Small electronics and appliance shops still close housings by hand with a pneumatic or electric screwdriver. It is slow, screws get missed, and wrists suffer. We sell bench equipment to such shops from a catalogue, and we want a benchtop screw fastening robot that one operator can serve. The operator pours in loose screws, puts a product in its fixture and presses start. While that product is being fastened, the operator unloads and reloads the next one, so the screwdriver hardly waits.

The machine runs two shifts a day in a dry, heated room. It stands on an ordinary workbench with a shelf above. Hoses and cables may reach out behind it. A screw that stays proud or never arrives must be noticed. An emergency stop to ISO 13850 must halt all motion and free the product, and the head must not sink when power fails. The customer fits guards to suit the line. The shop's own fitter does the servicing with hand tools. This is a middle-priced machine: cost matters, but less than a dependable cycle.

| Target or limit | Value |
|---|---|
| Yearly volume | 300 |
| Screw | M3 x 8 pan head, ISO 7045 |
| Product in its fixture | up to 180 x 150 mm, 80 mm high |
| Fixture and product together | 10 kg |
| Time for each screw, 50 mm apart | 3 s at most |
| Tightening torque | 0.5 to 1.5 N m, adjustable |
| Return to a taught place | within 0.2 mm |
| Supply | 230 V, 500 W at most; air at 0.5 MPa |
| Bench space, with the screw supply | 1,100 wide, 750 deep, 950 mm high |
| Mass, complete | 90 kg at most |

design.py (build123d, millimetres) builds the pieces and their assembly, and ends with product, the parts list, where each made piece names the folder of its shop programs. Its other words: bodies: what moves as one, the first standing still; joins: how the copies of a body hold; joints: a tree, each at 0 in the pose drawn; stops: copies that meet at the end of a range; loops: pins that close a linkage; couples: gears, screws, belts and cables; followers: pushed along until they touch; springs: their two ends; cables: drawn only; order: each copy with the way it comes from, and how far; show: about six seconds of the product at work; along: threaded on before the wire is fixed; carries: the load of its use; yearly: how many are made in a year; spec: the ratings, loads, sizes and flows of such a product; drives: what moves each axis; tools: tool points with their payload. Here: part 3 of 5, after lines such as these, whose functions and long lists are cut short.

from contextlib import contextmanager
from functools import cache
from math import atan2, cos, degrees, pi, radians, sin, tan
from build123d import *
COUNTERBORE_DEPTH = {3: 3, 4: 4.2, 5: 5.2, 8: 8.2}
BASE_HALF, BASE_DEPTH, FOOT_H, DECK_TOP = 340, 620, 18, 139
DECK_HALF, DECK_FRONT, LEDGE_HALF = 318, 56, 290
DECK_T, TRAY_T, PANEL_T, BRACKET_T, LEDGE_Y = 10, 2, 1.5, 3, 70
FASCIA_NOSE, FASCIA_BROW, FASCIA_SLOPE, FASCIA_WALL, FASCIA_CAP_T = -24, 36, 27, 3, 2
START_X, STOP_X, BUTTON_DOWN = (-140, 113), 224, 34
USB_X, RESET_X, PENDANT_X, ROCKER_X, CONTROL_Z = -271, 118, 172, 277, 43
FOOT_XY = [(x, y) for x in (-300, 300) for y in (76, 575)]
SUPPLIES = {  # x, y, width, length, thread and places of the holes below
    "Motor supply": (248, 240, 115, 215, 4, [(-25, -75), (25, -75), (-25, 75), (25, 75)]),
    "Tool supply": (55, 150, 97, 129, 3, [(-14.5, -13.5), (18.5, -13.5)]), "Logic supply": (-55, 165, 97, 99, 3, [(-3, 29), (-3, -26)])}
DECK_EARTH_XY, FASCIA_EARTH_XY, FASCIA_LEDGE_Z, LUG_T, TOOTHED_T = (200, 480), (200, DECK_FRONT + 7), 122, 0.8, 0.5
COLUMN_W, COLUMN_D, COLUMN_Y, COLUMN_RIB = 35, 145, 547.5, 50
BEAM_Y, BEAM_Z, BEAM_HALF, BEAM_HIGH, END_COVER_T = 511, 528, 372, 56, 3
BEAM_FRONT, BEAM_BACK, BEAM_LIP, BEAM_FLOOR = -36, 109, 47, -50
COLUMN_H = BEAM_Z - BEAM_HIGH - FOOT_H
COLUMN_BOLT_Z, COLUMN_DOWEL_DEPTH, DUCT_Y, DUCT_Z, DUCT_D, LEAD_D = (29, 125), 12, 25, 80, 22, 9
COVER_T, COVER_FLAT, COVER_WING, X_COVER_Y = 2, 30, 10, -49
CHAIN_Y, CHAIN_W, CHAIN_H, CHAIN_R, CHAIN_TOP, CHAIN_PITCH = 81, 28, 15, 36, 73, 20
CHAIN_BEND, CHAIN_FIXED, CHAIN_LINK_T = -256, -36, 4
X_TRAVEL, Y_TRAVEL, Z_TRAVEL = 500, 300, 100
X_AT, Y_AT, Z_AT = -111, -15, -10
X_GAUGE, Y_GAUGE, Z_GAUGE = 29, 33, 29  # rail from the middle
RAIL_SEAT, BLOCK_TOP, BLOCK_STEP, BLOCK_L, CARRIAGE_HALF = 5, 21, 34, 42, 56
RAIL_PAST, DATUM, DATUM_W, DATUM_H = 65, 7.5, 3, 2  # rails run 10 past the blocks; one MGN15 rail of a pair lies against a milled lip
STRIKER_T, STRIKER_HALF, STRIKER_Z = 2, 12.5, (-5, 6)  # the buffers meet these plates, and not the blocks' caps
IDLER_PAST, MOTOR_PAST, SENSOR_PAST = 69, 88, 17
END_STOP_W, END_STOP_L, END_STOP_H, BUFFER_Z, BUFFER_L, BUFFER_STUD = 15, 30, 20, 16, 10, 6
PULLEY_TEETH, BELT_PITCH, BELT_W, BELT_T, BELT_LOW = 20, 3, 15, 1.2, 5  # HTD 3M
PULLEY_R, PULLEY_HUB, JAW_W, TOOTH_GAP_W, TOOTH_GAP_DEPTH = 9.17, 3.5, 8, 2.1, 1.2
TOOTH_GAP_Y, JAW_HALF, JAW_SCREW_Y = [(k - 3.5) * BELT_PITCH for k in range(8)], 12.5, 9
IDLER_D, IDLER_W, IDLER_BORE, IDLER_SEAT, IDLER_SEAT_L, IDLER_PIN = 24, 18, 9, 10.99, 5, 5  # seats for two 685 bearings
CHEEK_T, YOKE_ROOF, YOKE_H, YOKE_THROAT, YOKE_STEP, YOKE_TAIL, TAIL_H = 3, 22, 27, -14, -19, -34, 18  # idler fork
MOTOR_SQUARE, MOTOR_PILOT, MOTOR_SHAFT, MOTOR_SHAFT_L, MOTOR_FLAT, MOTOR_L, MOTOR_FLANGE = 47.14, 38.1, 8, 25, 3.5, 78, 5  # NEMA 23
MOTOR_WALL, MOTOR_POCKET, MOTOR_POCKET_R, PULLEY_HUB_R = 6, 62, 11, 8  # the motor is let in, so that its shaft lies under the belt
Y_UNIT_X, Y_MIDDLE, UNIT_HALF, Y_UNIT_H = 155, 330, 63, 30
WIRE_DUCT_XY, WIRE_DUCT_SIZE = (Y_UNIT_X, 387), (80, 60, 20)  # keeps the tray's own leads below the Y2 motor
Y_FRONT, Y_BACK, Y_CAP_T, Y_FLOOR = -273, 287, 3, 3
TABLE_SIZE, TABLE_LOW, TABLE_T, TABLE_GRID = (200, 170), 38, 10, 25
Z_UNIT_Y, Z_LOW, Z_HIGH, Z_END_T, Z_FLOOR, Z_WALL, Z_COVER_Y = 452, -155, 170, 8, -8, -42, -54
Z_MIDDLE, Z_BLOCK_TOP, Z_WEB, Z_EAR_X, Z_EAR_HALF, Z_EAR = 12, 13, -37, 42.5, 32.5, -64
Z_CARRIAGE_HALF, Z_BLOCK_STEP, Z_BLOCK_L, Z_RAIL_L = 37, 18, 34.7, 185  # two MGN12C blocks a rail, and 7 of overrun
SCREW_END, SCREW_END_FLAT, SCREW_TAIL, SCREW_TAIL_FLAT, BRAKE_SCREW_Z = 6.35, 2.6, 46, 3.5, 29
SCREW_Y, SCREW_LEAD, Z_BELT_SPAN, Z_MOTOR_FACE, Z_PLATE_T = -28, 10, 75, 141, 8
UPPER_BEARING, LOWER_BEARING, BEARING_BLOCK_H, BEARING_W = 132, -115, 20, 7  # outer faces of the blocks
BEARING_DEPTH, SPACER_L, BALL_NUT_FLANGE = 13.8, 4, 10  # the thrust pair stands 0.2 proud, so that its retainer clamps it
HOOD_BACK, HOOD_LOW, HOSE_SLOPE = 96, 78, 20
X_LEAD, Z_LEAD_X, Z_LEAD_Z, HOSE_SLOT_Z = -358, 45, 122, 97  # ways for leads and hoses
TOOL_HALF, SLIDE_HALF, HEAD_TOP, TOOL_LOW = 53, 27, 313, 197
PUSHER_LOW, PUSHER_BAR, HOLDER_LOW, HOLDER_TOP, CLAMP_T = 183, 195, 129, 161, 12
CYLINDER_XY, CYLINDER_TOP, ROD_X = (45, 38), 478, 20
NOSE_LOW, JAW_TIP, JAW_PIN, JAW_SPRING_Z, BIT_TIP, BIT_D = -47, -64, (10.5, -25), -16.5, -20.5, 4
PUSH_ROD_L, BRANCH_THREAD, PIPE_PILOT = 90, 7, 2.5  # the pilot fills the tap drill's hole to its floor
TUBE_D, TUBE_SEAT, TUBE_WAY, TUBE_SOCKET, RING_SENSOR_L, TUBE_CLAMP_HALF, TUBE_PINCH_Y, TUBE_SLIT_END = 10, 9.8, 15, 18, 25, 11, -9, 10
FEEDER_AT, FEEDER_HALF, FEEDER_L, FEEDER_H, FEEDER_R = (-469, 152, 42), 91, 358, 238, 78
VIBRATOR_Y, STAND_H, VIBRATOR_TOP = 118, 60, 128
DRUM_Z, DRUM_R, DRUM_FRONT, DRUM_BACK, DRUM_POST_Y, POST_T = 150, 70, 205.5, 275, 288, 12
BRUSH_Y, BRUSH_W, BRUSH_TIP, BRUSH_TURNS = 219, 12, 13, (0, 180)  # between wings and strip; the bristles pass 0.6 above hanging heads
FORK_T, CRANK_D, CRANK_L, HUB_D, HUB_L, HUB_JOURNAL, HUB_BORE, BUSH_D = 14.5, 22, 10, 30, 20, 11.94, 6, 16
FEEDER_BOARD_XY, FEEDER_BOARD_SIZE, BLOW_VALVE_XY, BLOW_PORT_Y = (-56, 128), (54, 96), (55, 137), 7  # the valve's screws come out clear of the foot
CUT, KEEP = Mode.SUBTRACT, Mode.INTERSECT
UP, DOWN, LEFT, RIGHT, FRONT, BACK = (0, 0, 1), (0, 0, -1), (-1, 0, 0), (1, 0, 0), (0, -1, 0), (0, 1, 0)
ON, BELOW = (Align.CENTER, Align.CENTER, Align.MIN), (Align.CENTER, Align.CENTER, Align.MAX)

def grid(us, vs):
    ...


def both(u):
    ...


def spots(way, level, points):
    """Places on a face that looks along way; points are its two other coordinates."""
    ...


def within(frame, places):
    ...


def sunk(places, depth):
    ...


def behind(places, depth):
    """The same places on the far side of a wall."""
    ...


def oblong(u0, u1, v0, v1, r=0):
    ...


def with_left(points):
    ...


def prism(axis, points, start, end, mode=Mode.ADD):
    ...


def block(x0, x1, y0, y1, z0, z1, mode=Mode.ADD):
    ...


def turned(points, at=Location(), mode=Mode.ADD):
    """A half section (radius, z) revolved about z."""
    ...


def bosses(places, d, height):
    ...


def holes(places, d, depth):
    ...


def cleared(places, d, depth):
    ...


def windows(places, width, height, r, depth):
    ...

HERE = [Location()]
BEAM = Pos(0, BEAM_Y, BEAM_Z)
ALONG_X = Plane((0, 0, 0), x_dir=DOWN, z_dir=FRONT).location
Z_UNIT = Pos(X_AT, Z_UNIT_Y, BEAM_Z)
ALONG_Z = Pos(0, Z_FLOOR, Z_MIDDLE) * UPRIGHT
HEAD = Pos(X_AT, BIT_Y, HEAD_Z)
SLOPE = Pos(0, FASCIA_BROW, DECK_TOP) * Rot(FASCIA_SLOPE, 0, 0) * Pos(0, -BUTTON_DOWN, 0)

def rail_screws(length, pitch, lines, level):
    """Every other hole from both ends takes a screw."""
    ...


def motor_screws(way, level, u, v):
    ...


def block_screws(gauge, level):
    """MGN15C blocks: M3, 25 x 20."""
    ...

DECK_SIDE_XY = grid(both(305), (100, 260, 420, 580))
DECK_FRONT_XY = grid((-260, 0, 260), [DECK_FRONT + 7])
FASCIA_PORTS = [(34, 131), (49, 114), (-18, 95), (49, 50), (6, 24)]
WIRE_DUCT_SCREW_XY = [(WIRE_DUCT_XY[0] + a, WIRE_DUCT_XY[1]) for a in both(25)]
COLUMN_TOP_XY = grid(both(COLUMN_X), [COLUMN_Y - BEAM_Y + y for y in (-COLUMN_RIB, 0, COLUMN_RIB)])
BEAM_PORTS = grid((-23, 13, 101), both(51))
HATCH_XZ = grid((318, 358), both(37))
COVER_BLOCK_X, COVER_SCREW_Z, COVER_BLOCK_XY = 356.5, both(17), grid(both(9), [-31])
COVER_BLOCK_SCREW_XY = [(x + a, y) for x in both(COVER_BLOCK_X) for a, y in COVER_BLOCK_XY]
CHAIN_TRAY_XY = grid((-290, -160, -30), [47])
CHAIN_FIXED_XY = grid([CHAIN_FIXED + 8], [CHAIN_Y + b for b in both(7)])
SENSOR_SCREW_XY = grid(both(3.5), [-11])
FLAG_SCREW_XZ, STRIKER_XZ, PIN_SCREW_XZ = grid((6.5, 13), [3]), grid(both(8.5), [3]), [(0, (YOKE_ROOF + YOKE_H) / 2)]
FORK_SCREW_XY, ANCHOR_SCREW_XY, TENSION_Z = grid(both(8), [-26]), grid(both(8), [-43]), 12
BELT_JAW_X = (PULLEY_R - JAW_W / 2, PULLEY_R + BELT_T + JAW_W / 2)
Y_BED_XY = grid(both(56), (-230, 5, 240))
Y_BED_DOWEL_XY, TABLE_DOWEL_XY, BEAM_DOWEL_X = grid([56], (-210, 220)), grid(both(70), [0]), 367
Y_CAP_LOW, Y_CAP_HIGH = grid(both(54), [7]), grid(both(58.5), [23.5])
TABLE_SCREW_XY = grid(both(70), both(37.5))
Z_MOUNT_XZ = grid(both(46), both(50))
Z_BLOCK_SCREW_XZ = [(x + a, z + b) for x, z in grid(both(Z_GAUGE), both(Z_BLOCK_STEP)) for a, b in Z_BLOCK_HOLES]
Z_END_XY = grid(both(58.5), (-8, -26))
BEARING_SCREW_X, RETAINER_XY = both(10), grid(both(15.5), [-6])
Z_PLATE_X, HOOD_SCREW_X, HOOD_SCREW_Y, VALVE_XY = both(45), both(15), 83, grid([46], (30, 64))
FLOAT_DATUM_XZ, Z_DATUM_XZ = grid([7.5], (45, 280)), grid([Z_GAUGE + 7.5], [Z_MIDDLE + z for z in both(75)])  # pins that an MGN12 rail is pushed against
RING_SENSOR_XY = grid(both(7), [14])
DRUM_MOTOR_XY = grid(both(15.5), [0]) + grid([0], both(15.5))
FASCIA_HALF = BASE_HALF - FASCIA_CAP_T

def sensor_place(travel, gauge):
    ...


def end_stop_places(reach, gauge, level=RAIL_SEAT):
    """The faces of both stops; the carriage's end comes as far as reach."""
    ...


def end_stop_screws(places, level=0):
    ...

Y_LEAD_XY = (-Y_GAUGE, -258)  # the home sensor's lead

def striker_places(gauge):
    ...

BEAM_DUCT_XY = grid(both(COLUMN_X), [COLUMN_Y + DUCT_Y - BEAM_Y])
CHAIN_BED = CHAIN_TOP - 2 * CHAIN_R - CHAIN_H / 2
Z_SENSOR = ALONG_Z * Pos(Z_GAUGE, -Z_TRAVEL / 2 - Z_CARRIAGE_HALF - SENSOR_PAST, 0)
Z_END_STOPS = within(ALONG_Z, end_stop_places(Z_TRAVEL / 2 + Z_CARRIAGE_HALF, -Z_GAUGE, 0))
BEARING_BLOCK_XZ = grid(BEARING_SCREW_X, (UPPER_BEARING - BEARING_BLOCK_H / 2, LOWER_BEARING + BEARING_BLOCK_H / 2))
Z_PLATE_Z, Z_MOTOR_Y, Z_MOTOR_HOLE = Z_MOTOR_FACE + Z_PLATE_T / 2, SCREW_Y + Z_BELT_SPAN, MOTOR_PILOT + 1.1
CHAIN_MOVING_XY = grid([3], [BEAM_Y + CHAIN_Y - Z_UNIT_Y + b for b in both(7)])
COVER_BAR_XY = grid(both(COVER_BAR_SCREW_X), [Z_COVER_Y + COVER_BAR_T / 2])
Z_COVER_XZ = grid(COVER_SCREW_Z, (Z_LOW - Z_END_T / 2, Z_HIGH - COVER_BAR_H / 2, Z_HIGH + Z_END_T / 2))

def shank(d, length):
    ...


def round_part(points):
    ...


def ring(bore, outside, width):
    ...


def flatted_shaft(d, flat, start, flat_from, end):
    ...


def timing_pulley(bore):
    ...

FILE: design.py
@cache
def make_screw_pulley():
    return timing_pulley(SCREW_END)


def belt_loop(span):
    """The belt's back between two pulleys; its teeth lie in the pulleys' grooves."""
    with BuildPart() as belt:
        with BuildSketch(Plane((0, span / 2, BELT_LOW))):
            SlotCenterToCenter(span, 2 * (PULLEY_R + BELT_T), rotation=90)
            SlotCenterToCenter(span, 2 * PULLEY_R, rotation=90, mode=CUT)
        extrude(amount=BELT_W)
    return belt.part


@cache
def make_x_belt():
    return belt_loop(X_TRAVEL + IDLER_PAST + MOTOR_PAST)


@cache
def make_y_belt():
    return belt_loop(Y_TRAVEL + IDLER_PAST + MOTOR_PAST)


@cache
def make_z_belt():
    return belt_loop(Z_BELT_SPAN)


@cache
def make_ball_screw():
    low, high, top = LOWER_BEARING + BEARING_DEPTH, UPPER_BEARING - BEARING_DEPTH, Z_HIGH - 5
    tail = low - SCREW_TAIL
    with BuildPart() as screw:
        turned([(0, tail), (3.5, tail), (4, tail + 0.5), (4, low), (6, low), (6, high), (4, high), (4, high + 24), (SCREW_END / 2, high + 24), (SCREW_END / 2, top), (0, top)])
        block(-5, 5, -5, -SCREW_END_FLAT, high + 25, top, CUT)
        block(-5, 5, -5, -SCREW_TAIL_FLAT, tail, low - 12, CUT)
    return screw.part


@cache
def make_ball_nut():
    with BuildPart() as piece:
        turned([(6.03, -BALL_NUT_FLANGE), (20, -BALL_NUT_FLANGE), (20, 0), (12, 0), (12, 32), (6.03, 32)])
        block(-21, 21, -15, 15, -BALL_NUT_FLANGE, 32, KEEP)
        cleared(spots(UP, 0, grid(both(16), [0])), 4, BALL_NUT_FLANGE)
    return piece.part


@cache
def make_brake():
    with BuildPart() as brake:
        turned(oblong(5.85, 19.6, 0, 25))
        cleared(spots(DOWN, 0, RETAINER_XY), 3, 25)
    return brake.part


@cache
def make_brake_hub():  # slides on the 8 journal; a set screw in its collar bears on the flat
    foot = BEARING_W + SPACER_L - BEARING_DEPTH
    with BuildPart() as hub:
        turned([(4.01, foot), (5.75, foot), (5.75, BRAKE_SCREW_Z - 3), (8, BRAKE_SCREW_Z - 3), (8, BRAKE_SCREW_Z + 3), (4.01, BRAKE_SCREW_Z + 3)])
        holes(spots(FRONT, -8, [(0, BRAKE_SCREW_Z)]), 3, 8)
    return hub.part


@cache
def make_buffer():
    return round_part([(0, BUFFER_L), (5, BUFFER_L, 1), (5, 0), (2, 0), *shank(4, BUFFER_STUD - 1)])


@cache
def make_home_sensor():
    with BuildPart() as sensor:
        block(-7, 7, -16, 4, 0, 3)
        prism("y", with_left([(7, 0), (7, 15), (2.5, 15), (2.5, 4)]), -4, 4)
        cleared(spots(DOWN, 0, SENSOR_SCREW_XY), 3, 3)
    return sensor.part


@cache
def make_cable_chain():
    upper, lower = X_AT + CHAIN_MOVING_XY[0][0] + 8 - CHAIN_BEND, CHAIN_FIXED - CHAIN_BEND

    def band(h, past):
        a, b = CHAIN_R + h / 2, CHAIN_R - h / 2
        return [(upper + past, a), (-a, a, a - 0.5), (-a, -a, a - 0.5), (lower + past, -a), (lower + past, -b), (-b, -b, b - 0.5), (-b, b, b - 0.5), (upper + past, b)]

    links = ([Pos(x, 0, CHAIN_R) for x in range(10, upper - 5, CHAIN_PITCH)] + [Pos(x, 0, -CHAIN_R) for x in range(10, lower - 5, CHAIN_PITCH)]
             + [Rot(0, -a, 0) * Pos(0, 0, CHAIN_R) for a in range(15, 180, 30)])
    outside = CHAIN_R + CHAIN_H / 2
    with BuildPart() as chain:
        prism("y", band(CHAIN_H, 0), *both(CHAIN_W / 2))
        prism("y", band(CHAIN_H - 5, 1), *both(CHAIN_W / 2 - 3), CUT)
        with Locations(*links):
            Box(8, CHAIN_W - 6, CHAIN_H + 4, mode=CUT)
        block(lower, lower + 14, *both(CHAIN_W / 2), -outside, 1.5 - outside)
        cleared(spots(DOWN, -outside, grid([lower + 8], both(7))), 3, 3)
    return chain.part


@cache
def make_chain_end():
    with BuildPart() as end:
        block(-12, 8, *both(CHAIN_W / 2), 0, CHAIN_LINK_T)
        holes(spots(DOWN, 0, grid([0], both(7))), 3, CHAIN_LINK_T)
    return end.part


# ---------------------------------------------------------------- bought units: head
@cache
def make_screwdriver_shell():
    with BuildPart() as shell:
        turned([(0, 139), (19.5, 139, 1), (20, 195, 150), (24, 240, 150), (24, 322, 12), (17, 331, 5), (0, 331)])
        with Locations(Rot(0, 0, -55) * Pos(21, 0, 238)):  # reversing slide
            Box(8, 12, 34)
    return shell.part


@cache
def make_screwdriver_nose():
    with BuildPart() as nose:
        turned([(5.05, 139), (19, 139), (19, HOLDER_LOW), (15, HOLDER_LOW), (15, 116), (12.5, 116), (12.5, 105), (14.5, 102), (14.5, 81), (9, 81), (7.5, 75), (5.05, 75)])
        with Locations((0, 0, 80)), PolarLocations(15.2, 16):  # ribs of the torque nut
            Cylinder(1.5, 24, align=ON, mode=CUT)
    return nose.part


@cache
def make_screwdriver_nut():
    with BuildPart() as nut:  # the fluted coupling nut of the cable's plug
        turned([(6.5, 331), (9, 331), (9, 339), (8, 340), (6.5, 340)])
        with Locations((0, 0, 333)), PolarLocations(9.3, 12):
            Cylinder(0.8, 7, align=ON, mode=CUT)
    return nut.part


@cache
def make_screwdriver_plug():
    return round_part([(0, 331), (6.5, 331), (6.5, 342), (5.5, 385), (0, 385)])


@cache
def make_screwdriver_spindle():
    return round_part([(0, 139), (5, 139), (5, 73), (2.8, 66), (BIT_D / 2, 66), (BIT_D / 2, 90), (0, 90)])


@cache
def make_bit():
    with BuildPart() as bit:
        turned([(0, 90), (BIT_D / 2, 90), (BIT_D / 2, BIT_TIP + 3.5), (0.4, BIT_TIP), (0, BIT_TIP)])
    return bit.part


@cache
def make_air_cylinder():
    top = CYLINDER_TOP - HEAD_TOP
    with BuildPart() as cylinder:
        turned([(0, -10), (5, -10), (5, 0), (8.8, 0), (8.8, 20), (8.5, 20), (8.5, top - 26), (8.8, top - 26), (8.8, top - 12), (6, top - 12), (6, top), (0, top)])
        for z in CYLINDER_PORTS:
            block(-11, 9, -5, 5, z - 5, z + 5)
        holes(spots(DOWN, -10, [(0, 0)]), 5.06, top - 15)
        holes(spots(RIGHT, 9, grid([0], CYLINDER_PORTS)), 5, 5)
    return cylinder.part


CYLINDER_PORTS = (10, CYLINDER_TOP - HEAD_TOP - 19)


@cache
def make_piston_rod():
    return round_part(oblong(0, 2.5, PUSHER_BAR + PUSH_ROD_L - 8 - HEAD_TOP, CYLINDER_TOP - HEAD_TOP - 25))


@cache
def make_reed_switch():  # on its band; closes when the bit is right up
    with BuildPart() as switch:
        turned(oblong(8.5, 8.9, 12, 17))
        block(-3, 3, 8.5, 13.8, 0, 22)
    return switch.part


@cache
def make_speed_controller():
    with BuildPart() as valve:
        turned([(0, -4), (2.5, -4), (2.5, 0), (4.5, 0), (4.5, 15), (2, 15), (2, 20), (3.5, 20), (3.5, 25), (0, 25)])
        bosses(spots(RIGHT, 0, [(0, 9)]), 8, 17)
    return valve.part


@cache
def make_depth_switch():
    return round_part(oblong(0, 4, -30, 0))


@cache
def make_ring_sensor():
    with BuildPart() as sensor:
        prism("z", oblong(-13, 16, -11, 24, 3), 0, RING_SENSOR_L)
        holes(spots(DOWN, 0, [(0, 0)]), TUBE_D + 0.4, RING_SENSOR_L)
        cleared(spots(DOWN, 0, RING_SENSOR_XY), 3, RING_SENSOR_L)
        case_screws = spots(LEFT, -13, [(1, 13), (15, 19)])
        holes(case_screws, 5, 1.5)
        bosses(sunk(case_screws, 1.5), 4, 1.2)
    return sensor.part


def valve_body(fittings):
    block(-9, 9, -22, 22, 0, 20)
    prism("y", oblong(-8, 8, 1, 22, 2), 22, 42)
    cleared(spots(DOWN, 0, grid([0], both(17))), 3, 20)
    bosses(spots(UP, 20, grid([0], fittings)), 8, 8)


@cache
def make_solenoid_valve():
    with BuildPart() as valve:
        valve_body((-8.5, 0, 8.5))
    return valve.part

BLOW_OUTLET = spots(UP, 20, [(0, -BLOW_PORT_Y)])


@cache
def make_blow_valve():
    with BuildPart() as valve:
        valve_body([BLOW_PORT_Y])
        holes(BLOW_OUTLET, 5, 5)
    return valve.part


# ---------------------------------------------------------------- bought units: controls and electrics
def panel_part(front, d, depth):
    return round_part([*front, (d / 2, 0), (d / 2, -12), (d / 2 - 1, -12), (d / 2 - 1, -depth), (0, -depth)])


@cache
def make_start_button():
    return panel_part([(0, 2.2), (7.5, 2.2), (7.5, 1), (8, 1), (8, 2), (10, 2), (11, 1), (11, 0)], 19, 30)


@cache
def make_reset_button():
    return panel_part([(0, 5), (4.5, 5, 1), (4.5, 2), (7, 2), (8, 1), (8, 0)], 12, 22)


@cache
def make_feeder_button():
    return panel_part([(0, 3), (6.5, 3, 1), (6.5, 1), (7, 1), (7, 2), (9, 2), (9.5, 1), (9.5, 0)], 16, 22)


@cache
def make_stop_switch():
    return panel_part([(0, 8), (11, 8), (12, 2), (20, 1.5), (20, 0)], 16, 34)


@cache
def make_stop_mushroom():
    return round_part([(0, 8), (9, 8), (9, 11), (15, 11), (15, 20, 4), (8, 23, 12), (0, 23)])


@cache
def make_round_socket():
    return panel_part([(0, 3), (6, 3), (6, 11), (9.5, 11, 1), (9.5, 3), (11.5, 3), (11.5, 0)], 16, 16)


make_tool_socket = make_feeder_socket = make_trigger_socket = make_round_socket


@cache
def make_air_fitting():
    return round_part([(3, 14), (5.5, 14), (5.5, 12), (4.5, 12), (4.5, 10), (7, 10), (7, 4), (9, 4), (9, 0), (7, 0), (7, -12), (5.5, -12), (5.5, -16), (3, -16)])


@cache
def make_air_outlet():  # shut until a tube is pushed in
    body = make_air_fitting()
    with BuildPart() as outlet:
        add(body)
        Cylinder(3, 4, align=BELOW)
    return outlet.part


@cache
def make_regulator():
    with BuildPart() as regulator:
        prism("z", oblong(*both(20), *both(20), 5), -42, 0)
        turned([(0, 0), (15, 0), (15, 10), (14, 10), (13, 36, 3), (0, 36)])
    return regulator.part


@cache
def make_gauge():
    return panel_part([(0, 3), (19, 3), (19, 5), (22, 5, 1), (22, 0)], 40, 25)


def snap_in(width, height, r, depth, wall, rim):
    """The body of a snap-in panel part, with a barb at each end behind the wall."""
    prism("z", oblong(*both(width / 2 - 0.1), *both(height / 2 - 0.1), r), -depth, 0)
    prism("z", oblong(*both(width / 2 + rim), *both(height / 2 + rim), 2), 0, 2)
    for s in both(1):
        prism("y", [(s * (width / 2 - 0.2), -wall), (s * (width / 2 + 0.4), -wall), (s * (width / 2 - 0.2), -wall - 5)], -2, 2)


@cache
def make_mains_switch():
    with BuildPart() as switch:
        snap_in(28, 22, 3, 26, FASCIA_WALL, 2.5)
    return switch.part


@cache
def make_mains_rocker():
    with BuildPart() as rocker:
        prism("y", [(-12, 2), (12, 2), (12, 7), (0, 4), (-12, 3.5)], -9.5, 9.5)
    return rocker.part


@cache
def make_usb_socket():
    with BuildPart() as socket:
        snap_in(17, 10, 3, 24, FASCIA_WALL, 1)
        block(-6.25, 6.25, -2.6, 2.6, -7, 2, CUT)  # USB type A
    return socket.part


@cache
def make_mains_inlet():
    with BuildPart() as inlet:
        snap_in(47, 27.5, 2, 26, PANEL_T, 1.5)
        prism("z", [(-20, -8), (4.5, -8), (4.5, 3), (-0.5, 8.5), (-15, 8.5), (-20, 3)], -15, 2, CUT)
        block(9, 21, -11, 11, 2, 3)  # fuse drawer
    return inlet.part


@cache
def make_fan():
    with BuildPart() as fan:
        prism("z", oblong(*both(30), *both(30), 4), 0, 15)
        turned(oblong(13, 28.5, 0, 15), mode=CUT)
        with Locations((0, 0, 7.5)), PolarLocations(20.5, 7):
            Box(17, 12, 1, rotation=(40, 0, 0))
        holes(spots(DOWN, 0, grid(both(25), both(25))), 4.5, 15)
    return fan.part


@cache
def make_stepper_driver():
    with BuildPart() as driver:
        block(-37.5, 37.5, -61, 61, 0, 3)
        block(-37.5, 27, -50, 50, 3, 34)
        for y0, y1 in ((-46, -12), (-8, 16), (20, 46)):  # keyed plugs: power and motor, encoder, signals
            block(27, 37, y0, y1, 10, 22)
        cleared(spots(DOWN, 0, grid([0], both(56))), 4, 3)
    return driver.part


def power_supply(name):
    _, _, width, length, d, places = SUPPLIES[name]
    with BuildPart() as supply:
        block(*both(width / 2), *both(length / 2), 0, 30)
        block(*both(width / 2 - 4), length / 2 - 14, length / 2, 16, 30, CUT)  # terminal strip
        windows(spots(UP, 30, grid(range(-36, 37, 9), [-8])), 4, length - 44, 2, 1)
        holes(spots(DOWN, 0, places), d, 5)
    return supply.part


@cache
def make_motor_supply():
    return power_supply("Motor supply")


@cache
def make_tool_supply():
    return power_supply("Tool supply")


@cache
def make_logic_supply():
    return power_supply("Logic supply")


@cache
def make_mains_filter():
    with BuildPart() as piece:
        prism("z", oblong(-38, 38, -10, 10, 5), 0, 1)
        prism("z", oblong(-25, 25, -24, 24, 3), 0, 29)
        cleared(spots(DOWN, 0, grid(both(32), [0])), 4, 1)
    return piece.part


@cache
def make_din_rail():  # EN 60715, 35 x 7.5
    with BuildPart() as rail:
        prism("x", with_left([(13.5, 0), (13.5, 6.5), (17.5, 6.5), (17.5, 7.5), (12.5, 7.5), (12.5, 1)]), -50, 50)
        cleared(spots(DOWN, 0, grid(both(42), [0])), 4, 1)
    return rail.part


@cache
def make_wiring_duct():  # its fingers close over the leads
    length, width, high = WIRE_DUCT_SIZE
    with BuildPart() as duct:
        prism("x", with_left([(width / 2, 0), (width / 2, high, 2), (5, high), (5, high - PANEL_T), (width / 2 - PANEL_T, high - PANEL_T), (width / 2 - PANEL_T, PANEL_T)]), *both(length / 2))
        with Locations((0, 0, 6)), GridLocations(16, 0, 4, 1):
            Box(4, width, high, align=ON, mode=CUT)
        cleared(spots(DOWN, 0, [(x - WIRE_DUCT_XY[0], 0) for x, _ in WIRE_DUCT_SCREW_XY]), 4, PANEL_T)
    return duct.part


def din_part(width, steps):
    with BuildPart() as piece:
        prism("x", with_left([(17.5, 7.5), (17.5, 6.5), (17, 6.5), (18, 4), *steps]), *both(width / 2))
    return piece.part


@cache
def make_stop_relay():
    return din_part(45, [(29, 4), (29, 42), (15, 42), (15, 64)])


@cache
def make_terminal_block():
    return din_part(30, [(22, 4), (22, 28), (12, 42)])


@cache
def make_base_foot():
    return round_part([(0, 9), (4, 9), (4, 0), (19.5, 0), (19.5, -8), (16.5, -FOOT_H, 2), (0, -FOOT_H)])


@cache
def make_hole_plug():
    return round_part([(0, 5), (7, 4.5), (11, 2), (11, 0), (5.4, 0), (5.4, -9), (5.9, -9), (5, -11.5), (4, -11.5), (4, 0), (0, 0)])


@cache
def make_cable_sleeve(d, length):
    return round_part([(d / 2 - 1.2, 1), (d / 2 + 1.5, 1), (d / 2 + 1.5, 0), (d / 2 + 0.15, 0), (d / 2 + 0.15, -length), (d / 2 - 1.2, -length)])


@cache
def make_hose_clip():
    with BuildPart() as clip:
        prism("z", oblong(-6, 30, -6, 6, 2), 0, 2)
        prism("y", [(6, 0), (30, 0), (30, 13.6, 6), (6, 13.6, 6)], -2, 2)
        prism("y", [(7.5, 2), (28.1, 2), (28.1, 12.1, 4.5), (7.5, 12.1, 4.5)], -2, 2, CUT)
        cleared(spots(DOWN, 0, [(0, 0)]), 3, 2)
    return clip.part


# ---------------------------------------------------------------- bought units: feeder
@cache
def make_feeder_foot():
    low = -FEEDER_AT[2]
    return round_part([(2.25, 0), (17.5, 0), (14.5, low, 3), (6, low), (6, -8), (2.25, -8)])


@cache
def make_lid_knob():
    return round_part([(0, 6), (7.5, 6, 2), (7.5, 0), (2, 0), *shank(4, 8)])


@cache
def make_grommet():
    return round_part([(5.5, 2), (11, 2, 1), (11, 0), (8, 0), (8, -PANEL_T), (9, -PANEL_T), (7.5, -PANEL_T - 2), (5.5, -PANEL_T - 2)])


@cache
def make_tube_fitting():
    return round_part([(4.6, -7), (5, -7), (5, 0), (8.5, 0), (8.5, 18), (7, 22), (5, 22), (5, 6), (3.25, 6), (3.25, -2)])


@cache
def make_blow_fitting():
    return round_part([(1.2, -4), (2.5, -4), (2.5, 0), (4.5, 0), (4.5, 15), (2, 15), (2, 4), (1.2, 4)])


@cache
def make_separator_sensor():
    return round_part([(0, -5), (2.5, -5), (2.5, 0), (3.5, 0), (3.5, 14), (0, 14)])


@cache
def make_track_brush():  # origin on the drum's outside
    with BuildPart() as brush:
        turned([(0, 6.5), (1.5, 6.5), (2, 6), (2, -26), (0, -26)])
        block(-3, 3, *both(BRUSH_W / 2), -36, -26)
        block(-2, 2, *both(BRUSH_W / 2), BRUSH_TIP - DRUM_R, -36)
    return brush.part


@cache
def make_drum_bush():
    return ring(12, BUSH_D + 0.04, 9)


def gearmotor(d, length, boss, shaft, screws):
    with BuildPart() as motor:
        turned([(0, -length), (d / 2 - 1.5, -length), (d / 2 - 1.5, -23), (d / 2, -23), (d / 2, 0), (boss / 2, 0), (boss / 2, 2), (0, 2)])
        holes(spots(UP, 2, [(0, 0)]), shaft + 0.06, 18)
        holes(spots(UP, 0, screws), 3, 6)
    return motor.part


@cache
def make_drum_motor():
    return gearmotor(37, 52, 12, 6, DRUM_MOTOR_XY)


@cache
def make_drum_motor_shaft():
    return flatted_shaft(6, 2.5, -16, 8, 22)


@cache
def make_fork_motor():
    return gearmotor(25, 52, 7, 4, grid(both(8.5), [0]))


@cache
def make_fork_motor_shaft():
    return flatted_shaft(4, 1.5, -16, 5, 14)


@cache
def make_vibrator():
    high = VIBRATOR_TOP - PANEL_T - STAND_H
    with BuildPart() as vibrator:
        block(-15, 15, -40, 40, 0, 6)
        block(-15, 15, -28, 16, 6, 18)
        block(-13, 13, -14, 12, 18, 44)  # coil
        block(-15, 15, -18, 28, high - 10, high)
        for y in (-29, 15):  # leaf springs
            prism("x", [(y, 6), (y + 1.5, 6), (y + 14.5, high - 2), (y + 13, high - 2)], -12, 12)
        cleared(spots(DOWN, 0, grid([0], both(35))), 4, 6)
        holes(spots(UP, high, grid(both(10), [0])), 4, 8)
    return vibrator.part


# ---------------------------------------------------------------- places, in the order of assembly
PLACES, BODIES, JOINS, ORDER, FASTENERS, STOPS = {}, {"frame": []}, [], [[]], {}, []
STANDARD = {"Cap": "ISO4762", "Button": "ISO7380", "Flat": "ISO10642", "Set": "ISO4026", "Hexagon": "ISO4017"}


def towards(place, way=UP):
    return [round(v, 6) + 0 for v in (place * Pos(way)).position - place.position]


def point(place, *at):
    return [round(v, 3) + 0 for v in (place * Pos(*at or (0, 0, 0))).position]


def copies(piece, places, body="frame"):
    names = []
    for place in places if isinstance(places, list) else [places]:
        PLACES.setdefault(piece, []).append(place)
        names.append(f"{piece}-{len(PLACES[piece])}")
    BODIES.setdefault(body, []).extend(names)
    return names


def step(names, way=None, travel=60, **how):
    ORDER[-1].append({"put": names, **({"from": list(way), "travel": travel} if way else {}), **how})
    return names


def put(piece, places, way=None, body="frame", travel=60, **how):
    return step(copies(piece, places, body), way, travel, **how)


def join(names, others, kind):
    JOINS.extend([name, other, kind] for name, other in zip(names, others * len(names)))


def screws(kind, d, length, places, body="frame", **how):  # in tapped metal with medium thread locker, which is not listed as a join
    piece = f"{kind} screw M{d}x{length}"
    FASTENERS[piece] = {"bought": f"{STANDARD[kind]} M{d}x{length}"}
    return put(piece, places, towards(places[0]), body, length + 12, **how)


def bolts(d, length, frame, places, body="frame"):
    """Cap screws in counterbores."""
    return screws("Cap", d, length, within(frame, sunk(places, COUNTERBORE_DEPTH[d])), body)


def on_top(piece, places, body="frame", travel=30):
    return put(piece, places, towards(places[0]), body, travel)


def clinch(d, places, sheet):
    join(on_top(f"Clinch nut M{d}", places, travel=10), sheet, "press")


def dowels(d, length, places, proud, piece, body="frame"):
    join(on_top(f"Dowel {d}x{length}", sunk(places, length - proud), body), piece, "press")


def sleeves(d, length, places, wall, body="frame"):
    join(on_top(f"Cable sleeve {d}x{length}", places, body, length + 5), wall, "press")


def through_panel(piece, places, d, wall, extra=None):
    names = step(copies(piece, places) + (copies(extra, places) if extra else []), towards(places[0]), 45)
    on_top(f"Panel nut M{d}", behind(places, wall), travel=32)
    return names


@contextmanager
def aside(name, way=None, travel=120, **how):
    ORDER.append([])
    yield
    steps = ORDER.pop()
    ORDER[-1].append({"group": name, "steps": steps})
    step([f"@{name}"], way, travel, **how)


def guides(frame, rail, block_piece, lines, blocks, fixed, length, pitch, height, block_l, shifts):
    """Rails with their blocks; the blocks are slid along for the screws that they hide."""
    riders = []
    for x in lines:
        own = [name for y, body in blocks for name in copies(block_piece, frame * Pos(x, y, 0), body)]
        step(copies(rail, frame * Pos(x, 0, 0), fixed) + own, towards(frame))
        riders += own
    places = rail_screws(length, pitch, lines, height - 4.5)
    needs = [next(s for s in (0, *shifts) if all(abs(p.position.Y - y - s) > block_l / 2 + 4 for y, _ in blocks)) for p in places]
    for shift in (0, *shifts):
        how = {"aside": {name: towards(frame, (0, shift, 0)) for name in riders}} if shift else {}
        screws("Cap", 3, 10, within(frame, [p for p, need in zip(places, needs) if need == shift]), fixed, **how)


def pulley_on(place, body, piece="Pulley", shaft=MOTOR_SHAFT, flat=MOTOR_FLAT):
    """One set screw bears on the shaft's flat, the other a quarter turn from it."""
    name = on_top(piece, [place], body, 40)
    screws("Set", 4, 4, within(place, spots(FRONT, -flat - 4, [(0, 0)])), body)
    screws("Set", 4, 4, within(place, spots(LEFT, -shaft / 2 - 4, [(0, 0)])), body)
    return name


def home_sensor(place, body):
    on_top("Home sensor", [place], body)
    screws("Button", 3, 6, within(place, spots(UP, 3, SENSOR_SCREW_XY)), body)


def home_flag(place, body):
    put("Home flag", place, towards(place, FRONT), body)
    screws("Button", 3, 6, within(place, spots(FRONT, -1, FLAG_SCREW_XZ)), body)


def end_stops(name, places, body):
    buffers = []
    for k, place in enumerate(places, 1):
        with aside(f"{name} stop {k}", towards(place), 60):
            put("End stop", place, body=body)
            buffers += on_top("Buffer", within(place, spots(FRONT, 0, [(0, BUFFER_Z)])), body)
    bolts(4, 20, Location(), end_stop_screws(places, END_STOP_H), body)
    return buffers


AXES = {}


def belt_axis(name, frame, travel, gauge, at, carriage):
    """Rails, motor, idler, belt and carriage of X, Y1 or Y2."""
    up, down, kind = towards(frame), towards(frame, DOWN), name[0].upper()
    moving, rotor, wheel = f"{name} carriage", f"{name} rotor", f"{name} idler"
    drive, idler, slide = frame * Pos(0, travel / 2 + MOTOR_PAST, 0), frame * Pos(0, -travel / 2 - IDLER_PAST, 0), frame * Pos(0, at, 0)
    guides(frame * Pos(0, 0, RAIL_SEAT), f"{kind} rail", "Guide block", both(gauge), [(at + y, moving) for y in both(BLOCK_STEP)], "frame", travel + 2 * RAIL_PAST, 40, 10, BLOCK_L, [120])
    ends = end_stops(name, within(frame, end_stop_places(travel / 2 + CARRIAGE_HALF + STRIKER_T, gauge)), "frame")
    home_sensor(frame * sensor_place(travel, gauge), "frame")
    with aside(f"{name} motor", down):
        motor = step(copies("Stepper motor", drive * Pos(0, 0, -MOTOR_WALL)) + copies("Stepper shaft", drive * Pos(0, 0, -MOTOR_WALL), rotor))
        pulley = pulley_on(drive, rotor)
    screws("Cap", 4, 14 if kind == "X" else 10, within(drive, motor_screws(DOWN, -MOTOR_WALL - MOTOR_FLANGE, 0, 0)))
    on_top("Idler fork", [idler], travel=60)
    screws("Cap", 4, 25, within(idler, spots(UP, TAIL_H, FORK_SCREW_XY)))
    belt = put(f"{kind} belt", idler, in_place="wound")  # endless: laid over the pulley and into the open fork, where the idler follows it
    with aside(f"{name} idler", towards(frame, BACK), 40):
        wheels = put("Idler", idler * Pos(0, 0, 12.5), body=wheel)
        for z, way in ((3.5, down), (16.5, up)):
            rings = step(copies("Idler inner ring", idler * Pos(0, 0, z)) + copies("Idler outer ring", idler * Pos(0, 0, z), wheel), way, 20)
            join(rings[1:], wheels, "press")
            if way == down:
                put("Idler spacer", idler * Pos(0, 0, 12.5), up, travel=20)
    put("Shim", [idler * Pos(0, 0, z) for z in (3, 21.5)], towards(frame, BACK), travel=30)
    on_top("Dowel 5x26", [idler * Pos(0, 0, 0.5)])
    screws("Set", 3, 4, within(idler, spots(BACK, IDLER_PIN / 2 + 4, PIN_SCREW_XZ)))
    on_top("Tension anchor", [idler], travel=60)
    screws("Cap", 4, 25, within(idler, spots(UP, TAIL_H, ANCHOR_SCREW_XY)))
    screws("Cap", 4, 22, within(idler, spots(FRONT, -48, [(0, TENSION_Z)])))
    with aside(f"{name} slide", up):
        rider = put(carriage, slide, body=moving)
        if kind == "Y":
            dowels(4, 20, within(slide, spots(UP, TABLE_LOW, TABLE_DOWEL_XY)), 8, rider, moving)
        jaws = put("Belt jaw", [slide * Pos(x, 0, BLOCK_TOP) for x in BELT_JAW_X], down, moving)
        thick = 12 if kind == "X" else 6
        bolts(3, thick + 2, slide, spots(UP, BLOCK_TOP + thick, grid(BELT_JAW_X, both(JAW_SCREW_Y))), moving)
        home_flag(slide * Pos(-gauge, -CARRIAGE_HALF, BLOCK_TOP), moving)
        plates = []
        for place in within(slide, striker_places(gauge)):
            plates += put("Buffer plate", place, towards(place, BACK), moving)
            screws("Button", 3, 8, within(place, spots(BACK, STRIKER_T, STRIKER_XZ)), moving)
    bolts(3, thick, slide, block_screws(gauge, BLOCK_TOP + thick), moving)
    limits = [end - at for end in both(travel / 2)]
    STOPS.extend({"joint": name, "at": limit, "between": [plate, end]} for limit, plate, end in zip(limits, plates, ends))
    AXES[name] = dict(slide=slide, drive=drive, idler=idler, range=limits, motor=motor, pulley=pulley[0], wheel=wheels[0], belt=belt[0], jaw=jaws[0])


def on_earth_lug(places):
    """The spot is masked in coating, and a toothed washer bites into the bare metal."""
    on_top("Toothed washer", places)
    on_top("Earth lug", sunk(places, -TOOTHED_T))
    return sunk(places, -TOOTHED_T - LUG_T)


def build_base():
    deck = put("Deck", HERE)
    dowels(6, 20, spots(UP, DECK_TOP, [(x + a, Y_MIDDLE + b) for x in both(Y_UNIT_X) for a, b in Y_BED_DOWEL_XY]), 10, deck)
    put("Right side rail", HERE, RIGHT)
    put("Left side rail", HERE, LEFT)
    screws("Flat", 5, 16, spots(UP, DECK_TOP, DECK_SIDE_XY))
    with aside("fascia", FRONT):
        fascia = put("Fascia", HERE)
        through_panel("Start button", [SLOPE * Pos(x, 0, 0) for x in START_X], 19, FASCIA_WALL)
        through_panel("Stop switch", [SLOPE * Pos(STOP_X, 0, 0)], 16, FASCIA_WALL, "Stop mushroom")
        through_panel("Reset button", spots(FRONT, 0, [(RESET_X, CONTROL_Z)]), 12, FASCIA_WALL)
        through_panel("Round socket", spots(FRONT, 0, [(PENDANT_X, CONTROL_Z)]), 16, FASCIA_WALL)
        rocker = spots(FRONT, 0, [(ROCKER_X, CONTROL_Z)])
        join(step(copies("Mains switch", rocker) + copies("Mains rocker", rocker), FRONT)[:1], fascia, "snap")
        join(on_top("USB socket", spots(FRONT, 0, [(USB_X, CONTROL_Z)])), fascia, "snap")
    screws("Flat", 4, 16, spots(UP, DECK_TOP, DECK_FRONT_XY))
    for x, way in ((-BASE_HALF, LEFT), (FASCIA_HALF, RIGHT)):
        put("Fascia cap", Pos(x, 0, 0), way)
        screws("Button", 3, 8, spots(way, way[0] * BASE_HALF, FASCIA_PORTS))
    screws("Button", 4, 8, on_earth_lug(spots(DOWN, DECK_TOP - DECK_T, [DECK_EARTH_XY]) + spots(DOWN, FASCIA_LEDGE_Z, [FASCIA_EARTH_XY])))
    put("Base foot", spots(UP, FOOT_H, FOOT_XY), DOWN)


def build_y_unit(name, x):
    unit, moving = Pos(x, Y_MIDDLE, DECK_TOP), f"{name} carriage"
    bed = put("Y bed", unit, UP)
    bolts(4, 16, unit, spots(UP, 13, Y_BED_XY))
    sleeves(LEAD_D, 15, within(unit, spots(UP, RAIL_SEAT, [Y_LEAD_XY])), bed)
    belt_axis(name, unit, Y_TRAVEL, Y_GAUGE, Y_AT, "Y saddle")
    ends = ((Y_FRONT - Y_CAP_T, Y_FRONT - Y_CAP_T, FRONT), (Y_BACK, Y_BACK + Y_CAP_T, BACK))
    for y, face, way in ends:
        put("Y end cap", unit * Pos(0, y, 0), UP)
        screws("Button", 4, 10, within(unit, spots(way, face, Y_CAP_LOW)))
    put("Y cover", unit, UP)
    for y, face, way in ends:
        screws("Button", 3, 10, within(unit, spots(way, face, Y_CAP_HIGH)))
    put("Table", unit * Pos(0, Y_AT, TABLE_LOW), UP, moving)
    bolts(5, 16, unit * Pos(0, Y_AT, 0), spots(UP, TABLE_LOW + TABLE_T, TABLE_SCREW_XY), moving)


def build_gantry():
    for turn, rail in ((0, ["Right side rail-1"]), (180, ["Left side rail-1"])):
        column = Pos(0, COLUMN_Y, 0) * Rot(0, 0, turn) * Pos(BASE_HALF, 0, 0)
        dowels(6, 20, within(column, spots(RIGHT, 0, grid([0], COLUMN_BOLT_Z))), 10, rail)
        upright = put("Column", column * Pos(0, 0, FOOT_H), towards(column, RIGHT))
        dowels(6, 20, [column * Pos(BEAM_DOWEL_X - BASE_HALF, 0, FOOT_H + COLUMN_H)], 6, upright)
        bolts(8, 40, column, spots(RIGHT, COLUMN_W, grid(both(COLUMN_RIB), COLUMN_BOLT_Z)))
        sleeves(DUCT_D, 28, within(column, spots(LEFT, DECK_HALF - BASE_HALF, [(-DUCT_Y if turn else DUCT_Y, DUCT_Z)])), rail)
    put("Beam", BEAM, UP)
    screws("Cap", 6, 20, within(BEAM, spots(UP, -BEAM_LIP, COLUMN_TOP_XY[::3]) + spots(UP, BEAM_FLOOR, [p for p in COLUMN_TOP_XY if p[1] > 0])))
    join(on_top("Hole plug", within(BEAM, spots(UP, BEAM_HIGH, COLUMN_TOP_XY[::3]))), ["Beam-1"], "snap")
    sleeves(DUCT_D, 6, within(BEAM, spots(UP, BEAM_FLOOR, BEAM_DUCT_XY)), ["Beam-1"])
    sleeves(LEAD_D, 15, within(BEAM, spots(FRONT, -RAIL_SEAT, [(X_LEAD, X_GAUGE)])), ["Beam-1"])
    belt_axis("x", BEAM * ALONG_X, X_TRAVEL, X_GAUGE, X_AT, "X carriage")
    put("Motor hatch", BEAM * Pos(0, BEAM_BACK, 0), BACK)
    screws("Button", 3, 6, within(BEAM, spots(BACK, BEAM_BACK + COVER_T, HATCH_XZ)))
    put("Cover block", [BEAM * Pos(x, 0, 0) for x in both(COVER_BLOCK_X)], FRONT)
    screws("Flat", 3, 16, within(BEAM, spots(UP, BEAM_HIGH, COVER_BLOCK_SCREW_XY)))
    put("X cover", BEAM * Pos(0, X_COVER_Y, 0), FRONT)
    screws("Button", 3, 8, within(BEAM, spots(FRONT, X_COVER_Y - COVER_T, grid(both(COVER_BLOCK_X), COVER_SCREW_Z))))
    with aside("chain tray", UP):
        clinch(3, within(BEAM, spots(DOWN, CHAIN_BED - COVER_T, CHAIN_FIXED_XY)), put("Chain tray", BEAM))
    screws("Button", 4, 8, within(BEAM, spots(UP, BEAM_FLOOR + COVER_T, CHAIN_TRAY_XY)))
    for x, way in ((-BEAM_HALF - END_COVER_T, LEFT), (BEAM_HALF, RIGHT)):
        put("Beam end cover", BEAM * Pos(x, 0, 0), way)
        screws("Button", 4, 10, within(BEAM, spots(way, way[0] * (BEAM_HALF + END_COVER_T), BEAM_PORTS)))


HOSE_CLIP = Z_UNIT * spots(LEFT, -UNIT_HALF, [(HOOD_SCREW_Y, Z_PLATE_Z)])[0] * Rot(0, 0, HOSE_SLOPE - 90)


def build_z_unit():
    fixed, moving, screw, rotor = "x carriage", "z carriage", "z screw", "z rotor"
    frame, slide = Z_UNIT * ALONG_Z, Z_UNIT * Pos(0, 0, Z_MIDDLE + Z_AT)
    axis, motor = Z_UNIT * Pos(0, SCREW_Y, 0), Z_UNIT * Pos(0, Z_MOTOR_Y, Z_MOTOR_FACE)
    upper, lower = axis * Pos(0, 0, UPPER_BEARING), axis * Pos(0, 0, LOWER_BEARING) * Rot(0, 180, 0)
    pair_top = upper * Pos(0, 0, 2 * BEARING_W - BEARING_DEPTH)
    with aside("z unit", path=[[0, -2, 0], [0, 0, 300]]):
        bed = put("Z bed", Z_UNIT, body=fixed)
        sleeves(LEAD_D, 8, within(Z_UNIT, spots(BACK, 0, grid(both(Z_LEAD_X), [Z_LEAD_Z]))), bed, fixed)
        dowels(3, 10, within(Z_UNIT, spots(FRONT, Z_FLOOR, Z_DATUM_XZ)), DATUM_H, bed, fixed)
        guides(frame, "Z rail", "Z guide block", both(Z_GAUGE), [(y - Z_AT, moving) for y in both(Z_BLOCK_STEP)], fixed, Z_RAIL_L, 25, 8, Z_BLOCK_L, both(30))
        ends = end_stops("z", within(Z_UNIT, Z_END_STOPS), fixed)
        home_sensor(Z_UNIT * Z_SENSOR, fixed)
        with aside("z slide", FRONT):
            rider = put("Z carriage", slide, body=moving)
            home_flag(frame * Pos(Z_GAUGE, -Z_AT - Z_CARRIAGE_HALF, Z_BLOCK_TOP), moving)
            step(copies("Ball screw", axis, screw) + copies("Ball nut", slide * Pos(0, SCREW_Y, -Z_CARRIAGE_HALF), moving), DOWN, 220)
            screws("Cap", 4, 16, within(slide, spots(DOWN, -Z_CARRIAGE_HALF - BALL_NUT_FLANGE, grid(both(16), [SCREW_Y]))), moving)
        bolts(3, 16, slide, spots(FRONT, Z_WEB, Z_BLOCK_SCREW_XZ), moving)
        for place in (upper, lower):
            on_top("Bearing block", [place], fixed, 80)
        bolts(4, 10, Z_UNIT, spots(BACK, 0, BEARING_BLOCK_XZ), fixed)
        for kind, place in (("Thrust", upper * Pos(0, 0, -BEARING_DEPTH)), ("Thrust", pair_top * Pos(0, 0, -BEARING_W)), ("Lower", lower * Pos(0, 0, -BEARING_DEPTH))):
            rings = step(copies(f"{kind} inner ring", place, screw) + copies(f"{kind} outer ring", place, fixed), towards(place), 70)
        join(rings, ["Ball screw-1", "Bearing block-2"], "press")
        on_top("Bearing retainer", [pair_top], fixed, 50)
        screws("Cap", 3, 10, within(pair_top, spots(UP, 3, RETAINER_XY)), fixed)
        on_top("Bearing spacer", [pair_top], screw, 50)
        on_top("Bearing nut", [pair_top * Pos(0, 0, SPACER_L)], screw, 50)
        on_top("Bearing spacer", [lower * Pos(0, 0, BEARING_W - BEARING_DEPTH)], screw, 60)
        step(copies("Brake", lower, fixed) + copies("Brake hub", lower, screw), DOWN)
        screws("Cap", 3, 30, within(lower, spots(UP, 25, RETAINER_XY)), fixed)
        screws("Set", 3, 4, within(lower, spots(FRONT, -SCREW_TAIL_FLAT - 4, [(0, BRAKE_SCREW_Z)])), screw)
        driven = pulley_on(axis * Pos(0, 0, Z_MOTOR_FACE + MOTOR_WALL), screw, "Screw pulley", SCREW_END, SCREW_END_FLAT)
        with aside("z drive", BACK):
            put("Z motor plate", Z_UNIT * Pos(0, 0, Z_PLATE_Z), body=fixed)
            with aside("z motor", DOWN):
                parts = step(copies("Stepper motor", motor, fixed) + copies("Stepper shaft", motor, rotor))
                pulley = pulley_on(motor * Pos(0, 0, MOTOR_WALL), rotor)
            screws("Cap", 4, 12, within(motor, motor_screws(DOWN, -MOTOR_FLANGE, 0, 0)), fixed)
            on_top("Solenoid valve", [motor * Pos(VALVE_XY[0][0], 0, 0) * Rot(0, 180, 0)], fixed)
            screws("Cap", 3, 25, within(Z_UNIT, spots(DOWN, Z_MOTOR_FACE - 20, VALVE_XY)), fixed)
        screws("Cap", 4, 16, within(Z_UNIT, spots(FRONT, Z_FLOOR, grid(Z_PLATE_X, [Z_PLATE_Z]))), fixed)
        belt = put("Z belt", axis * Pos(0, 0, Z_MOTOR_FACE + MOTOR_WALL), body=fixed, in_place="wound")  # endless: it goes on before the motor's screws
    bolts(5, 12, Z_UNIT, spots(FRONT, Z_FLOOR, Z_MOUNT_XZ), fixed)
    step(copies("Cable chain", BEAM * Pos(CHAIN_BEND, CHAIN_Y, CHAIN_TOP - CHAIN_R)) + copies("Chain end", Z_UNIT * Pos(CHAIN_MOVING_XY[0][0], BEAM_Y + CHAIN_Y - Z_UNIT_Y, CHAIN_TOP + CHAIN_H / 2), fixed), UP, 120)
    screws("Button", 3, 6, within(BEAM, spots(UP, CHAIN_BED + 1.5, CHAIN_FIXED_XY)))
    put("Motor hood", Z_UNIT, UP, fixed, 110)
    screws("Button", 3, 8, within(Z_UNIT, spots(RIGHT, UNIT_HALF, [(HOOD_SCREW_Y, Z_PLATE_Z)])), fixed)
    on_top("Hose clip", [HOSE_CLIP], fixed)
    screws("Button", 3, 10, sunk([HOSE_CLIP], -2), fixed)
    put("Chain bracket", Z_UNIT, UP, fixed, 110)
    screws("Button", 3, 10, within(Z_UNIT, spots(BACK, HOOD_BACK + BRACKET_T, grid(HOOD_SCREW_X, [Z_PLATE_Z]))), fixed)
    screws("Button", 3, 6, within(Z_UNIT, spots(UP, CHAIN_TOP + CHAIN_H / 2 + CHAIN_LINK_T + BRACKET_T, CHAIN_MOVING_XY)), fixed)
    with aside("z cap", UP):
        put("Z cap", Z_UNIT * Pos(0, 0, Z_HIGH + Z_END_T / 2), body=fixed)
        put("Cover bar", Z_UNIT * Pos(0, 0, Z_HIGH), DOWN, fixed)
        bolts(3, 12, Z_UNIT, spots(UP, Z_HIGH + Z_END_T, COVER_BAR_XY), fixed)
    bolts(3, 12, Z_UNIT, spots(UP, Z_HIGH + Z_END_T, Z_END_XY), fixed)
    put("Z foot", Z_UNIT * Pos(0, 0, Z_LOW - Z_END_T / 2), DOWN, fixed)
    bolts(3, 12, Z_UNIT, spots(DOWN, Z_LOW - Z_END_T, Z_END_XY), fixed)
    put("Z cover", Z_UNIT * Pos(0, Z_COVER_Y, 0), FRONT, fixed)
    screws("Button", 3, 8, within(Z_UNIT, spots(FRONT, Z_COVER_Y - COVER_T, Z_COVER_XZ)), fixed)
    limits = [end - Z_AT for end in both(Z_TRAVEL / 2)]
    STOPS.extend({"joint": "z", "at": limit, "between": [rider[0], end]} for limit, end in zip(limits, ends[::-1]))
    AXES["z"] = dict(slide=slide, drive=motor, idler=axis, range=limits, motor=parts, pulley=pulley[0], wheel=driven[0], belt=belt[0])


REED_SWITCH = HEAD * Pos(*CYLINDER_XY, CYLINDER_TOP - 49) * Rot(0, 0, -40)
JAWS = {"rear jaw": HEAD, "front jaw": HEAD * Rot(0, 0, 180)}
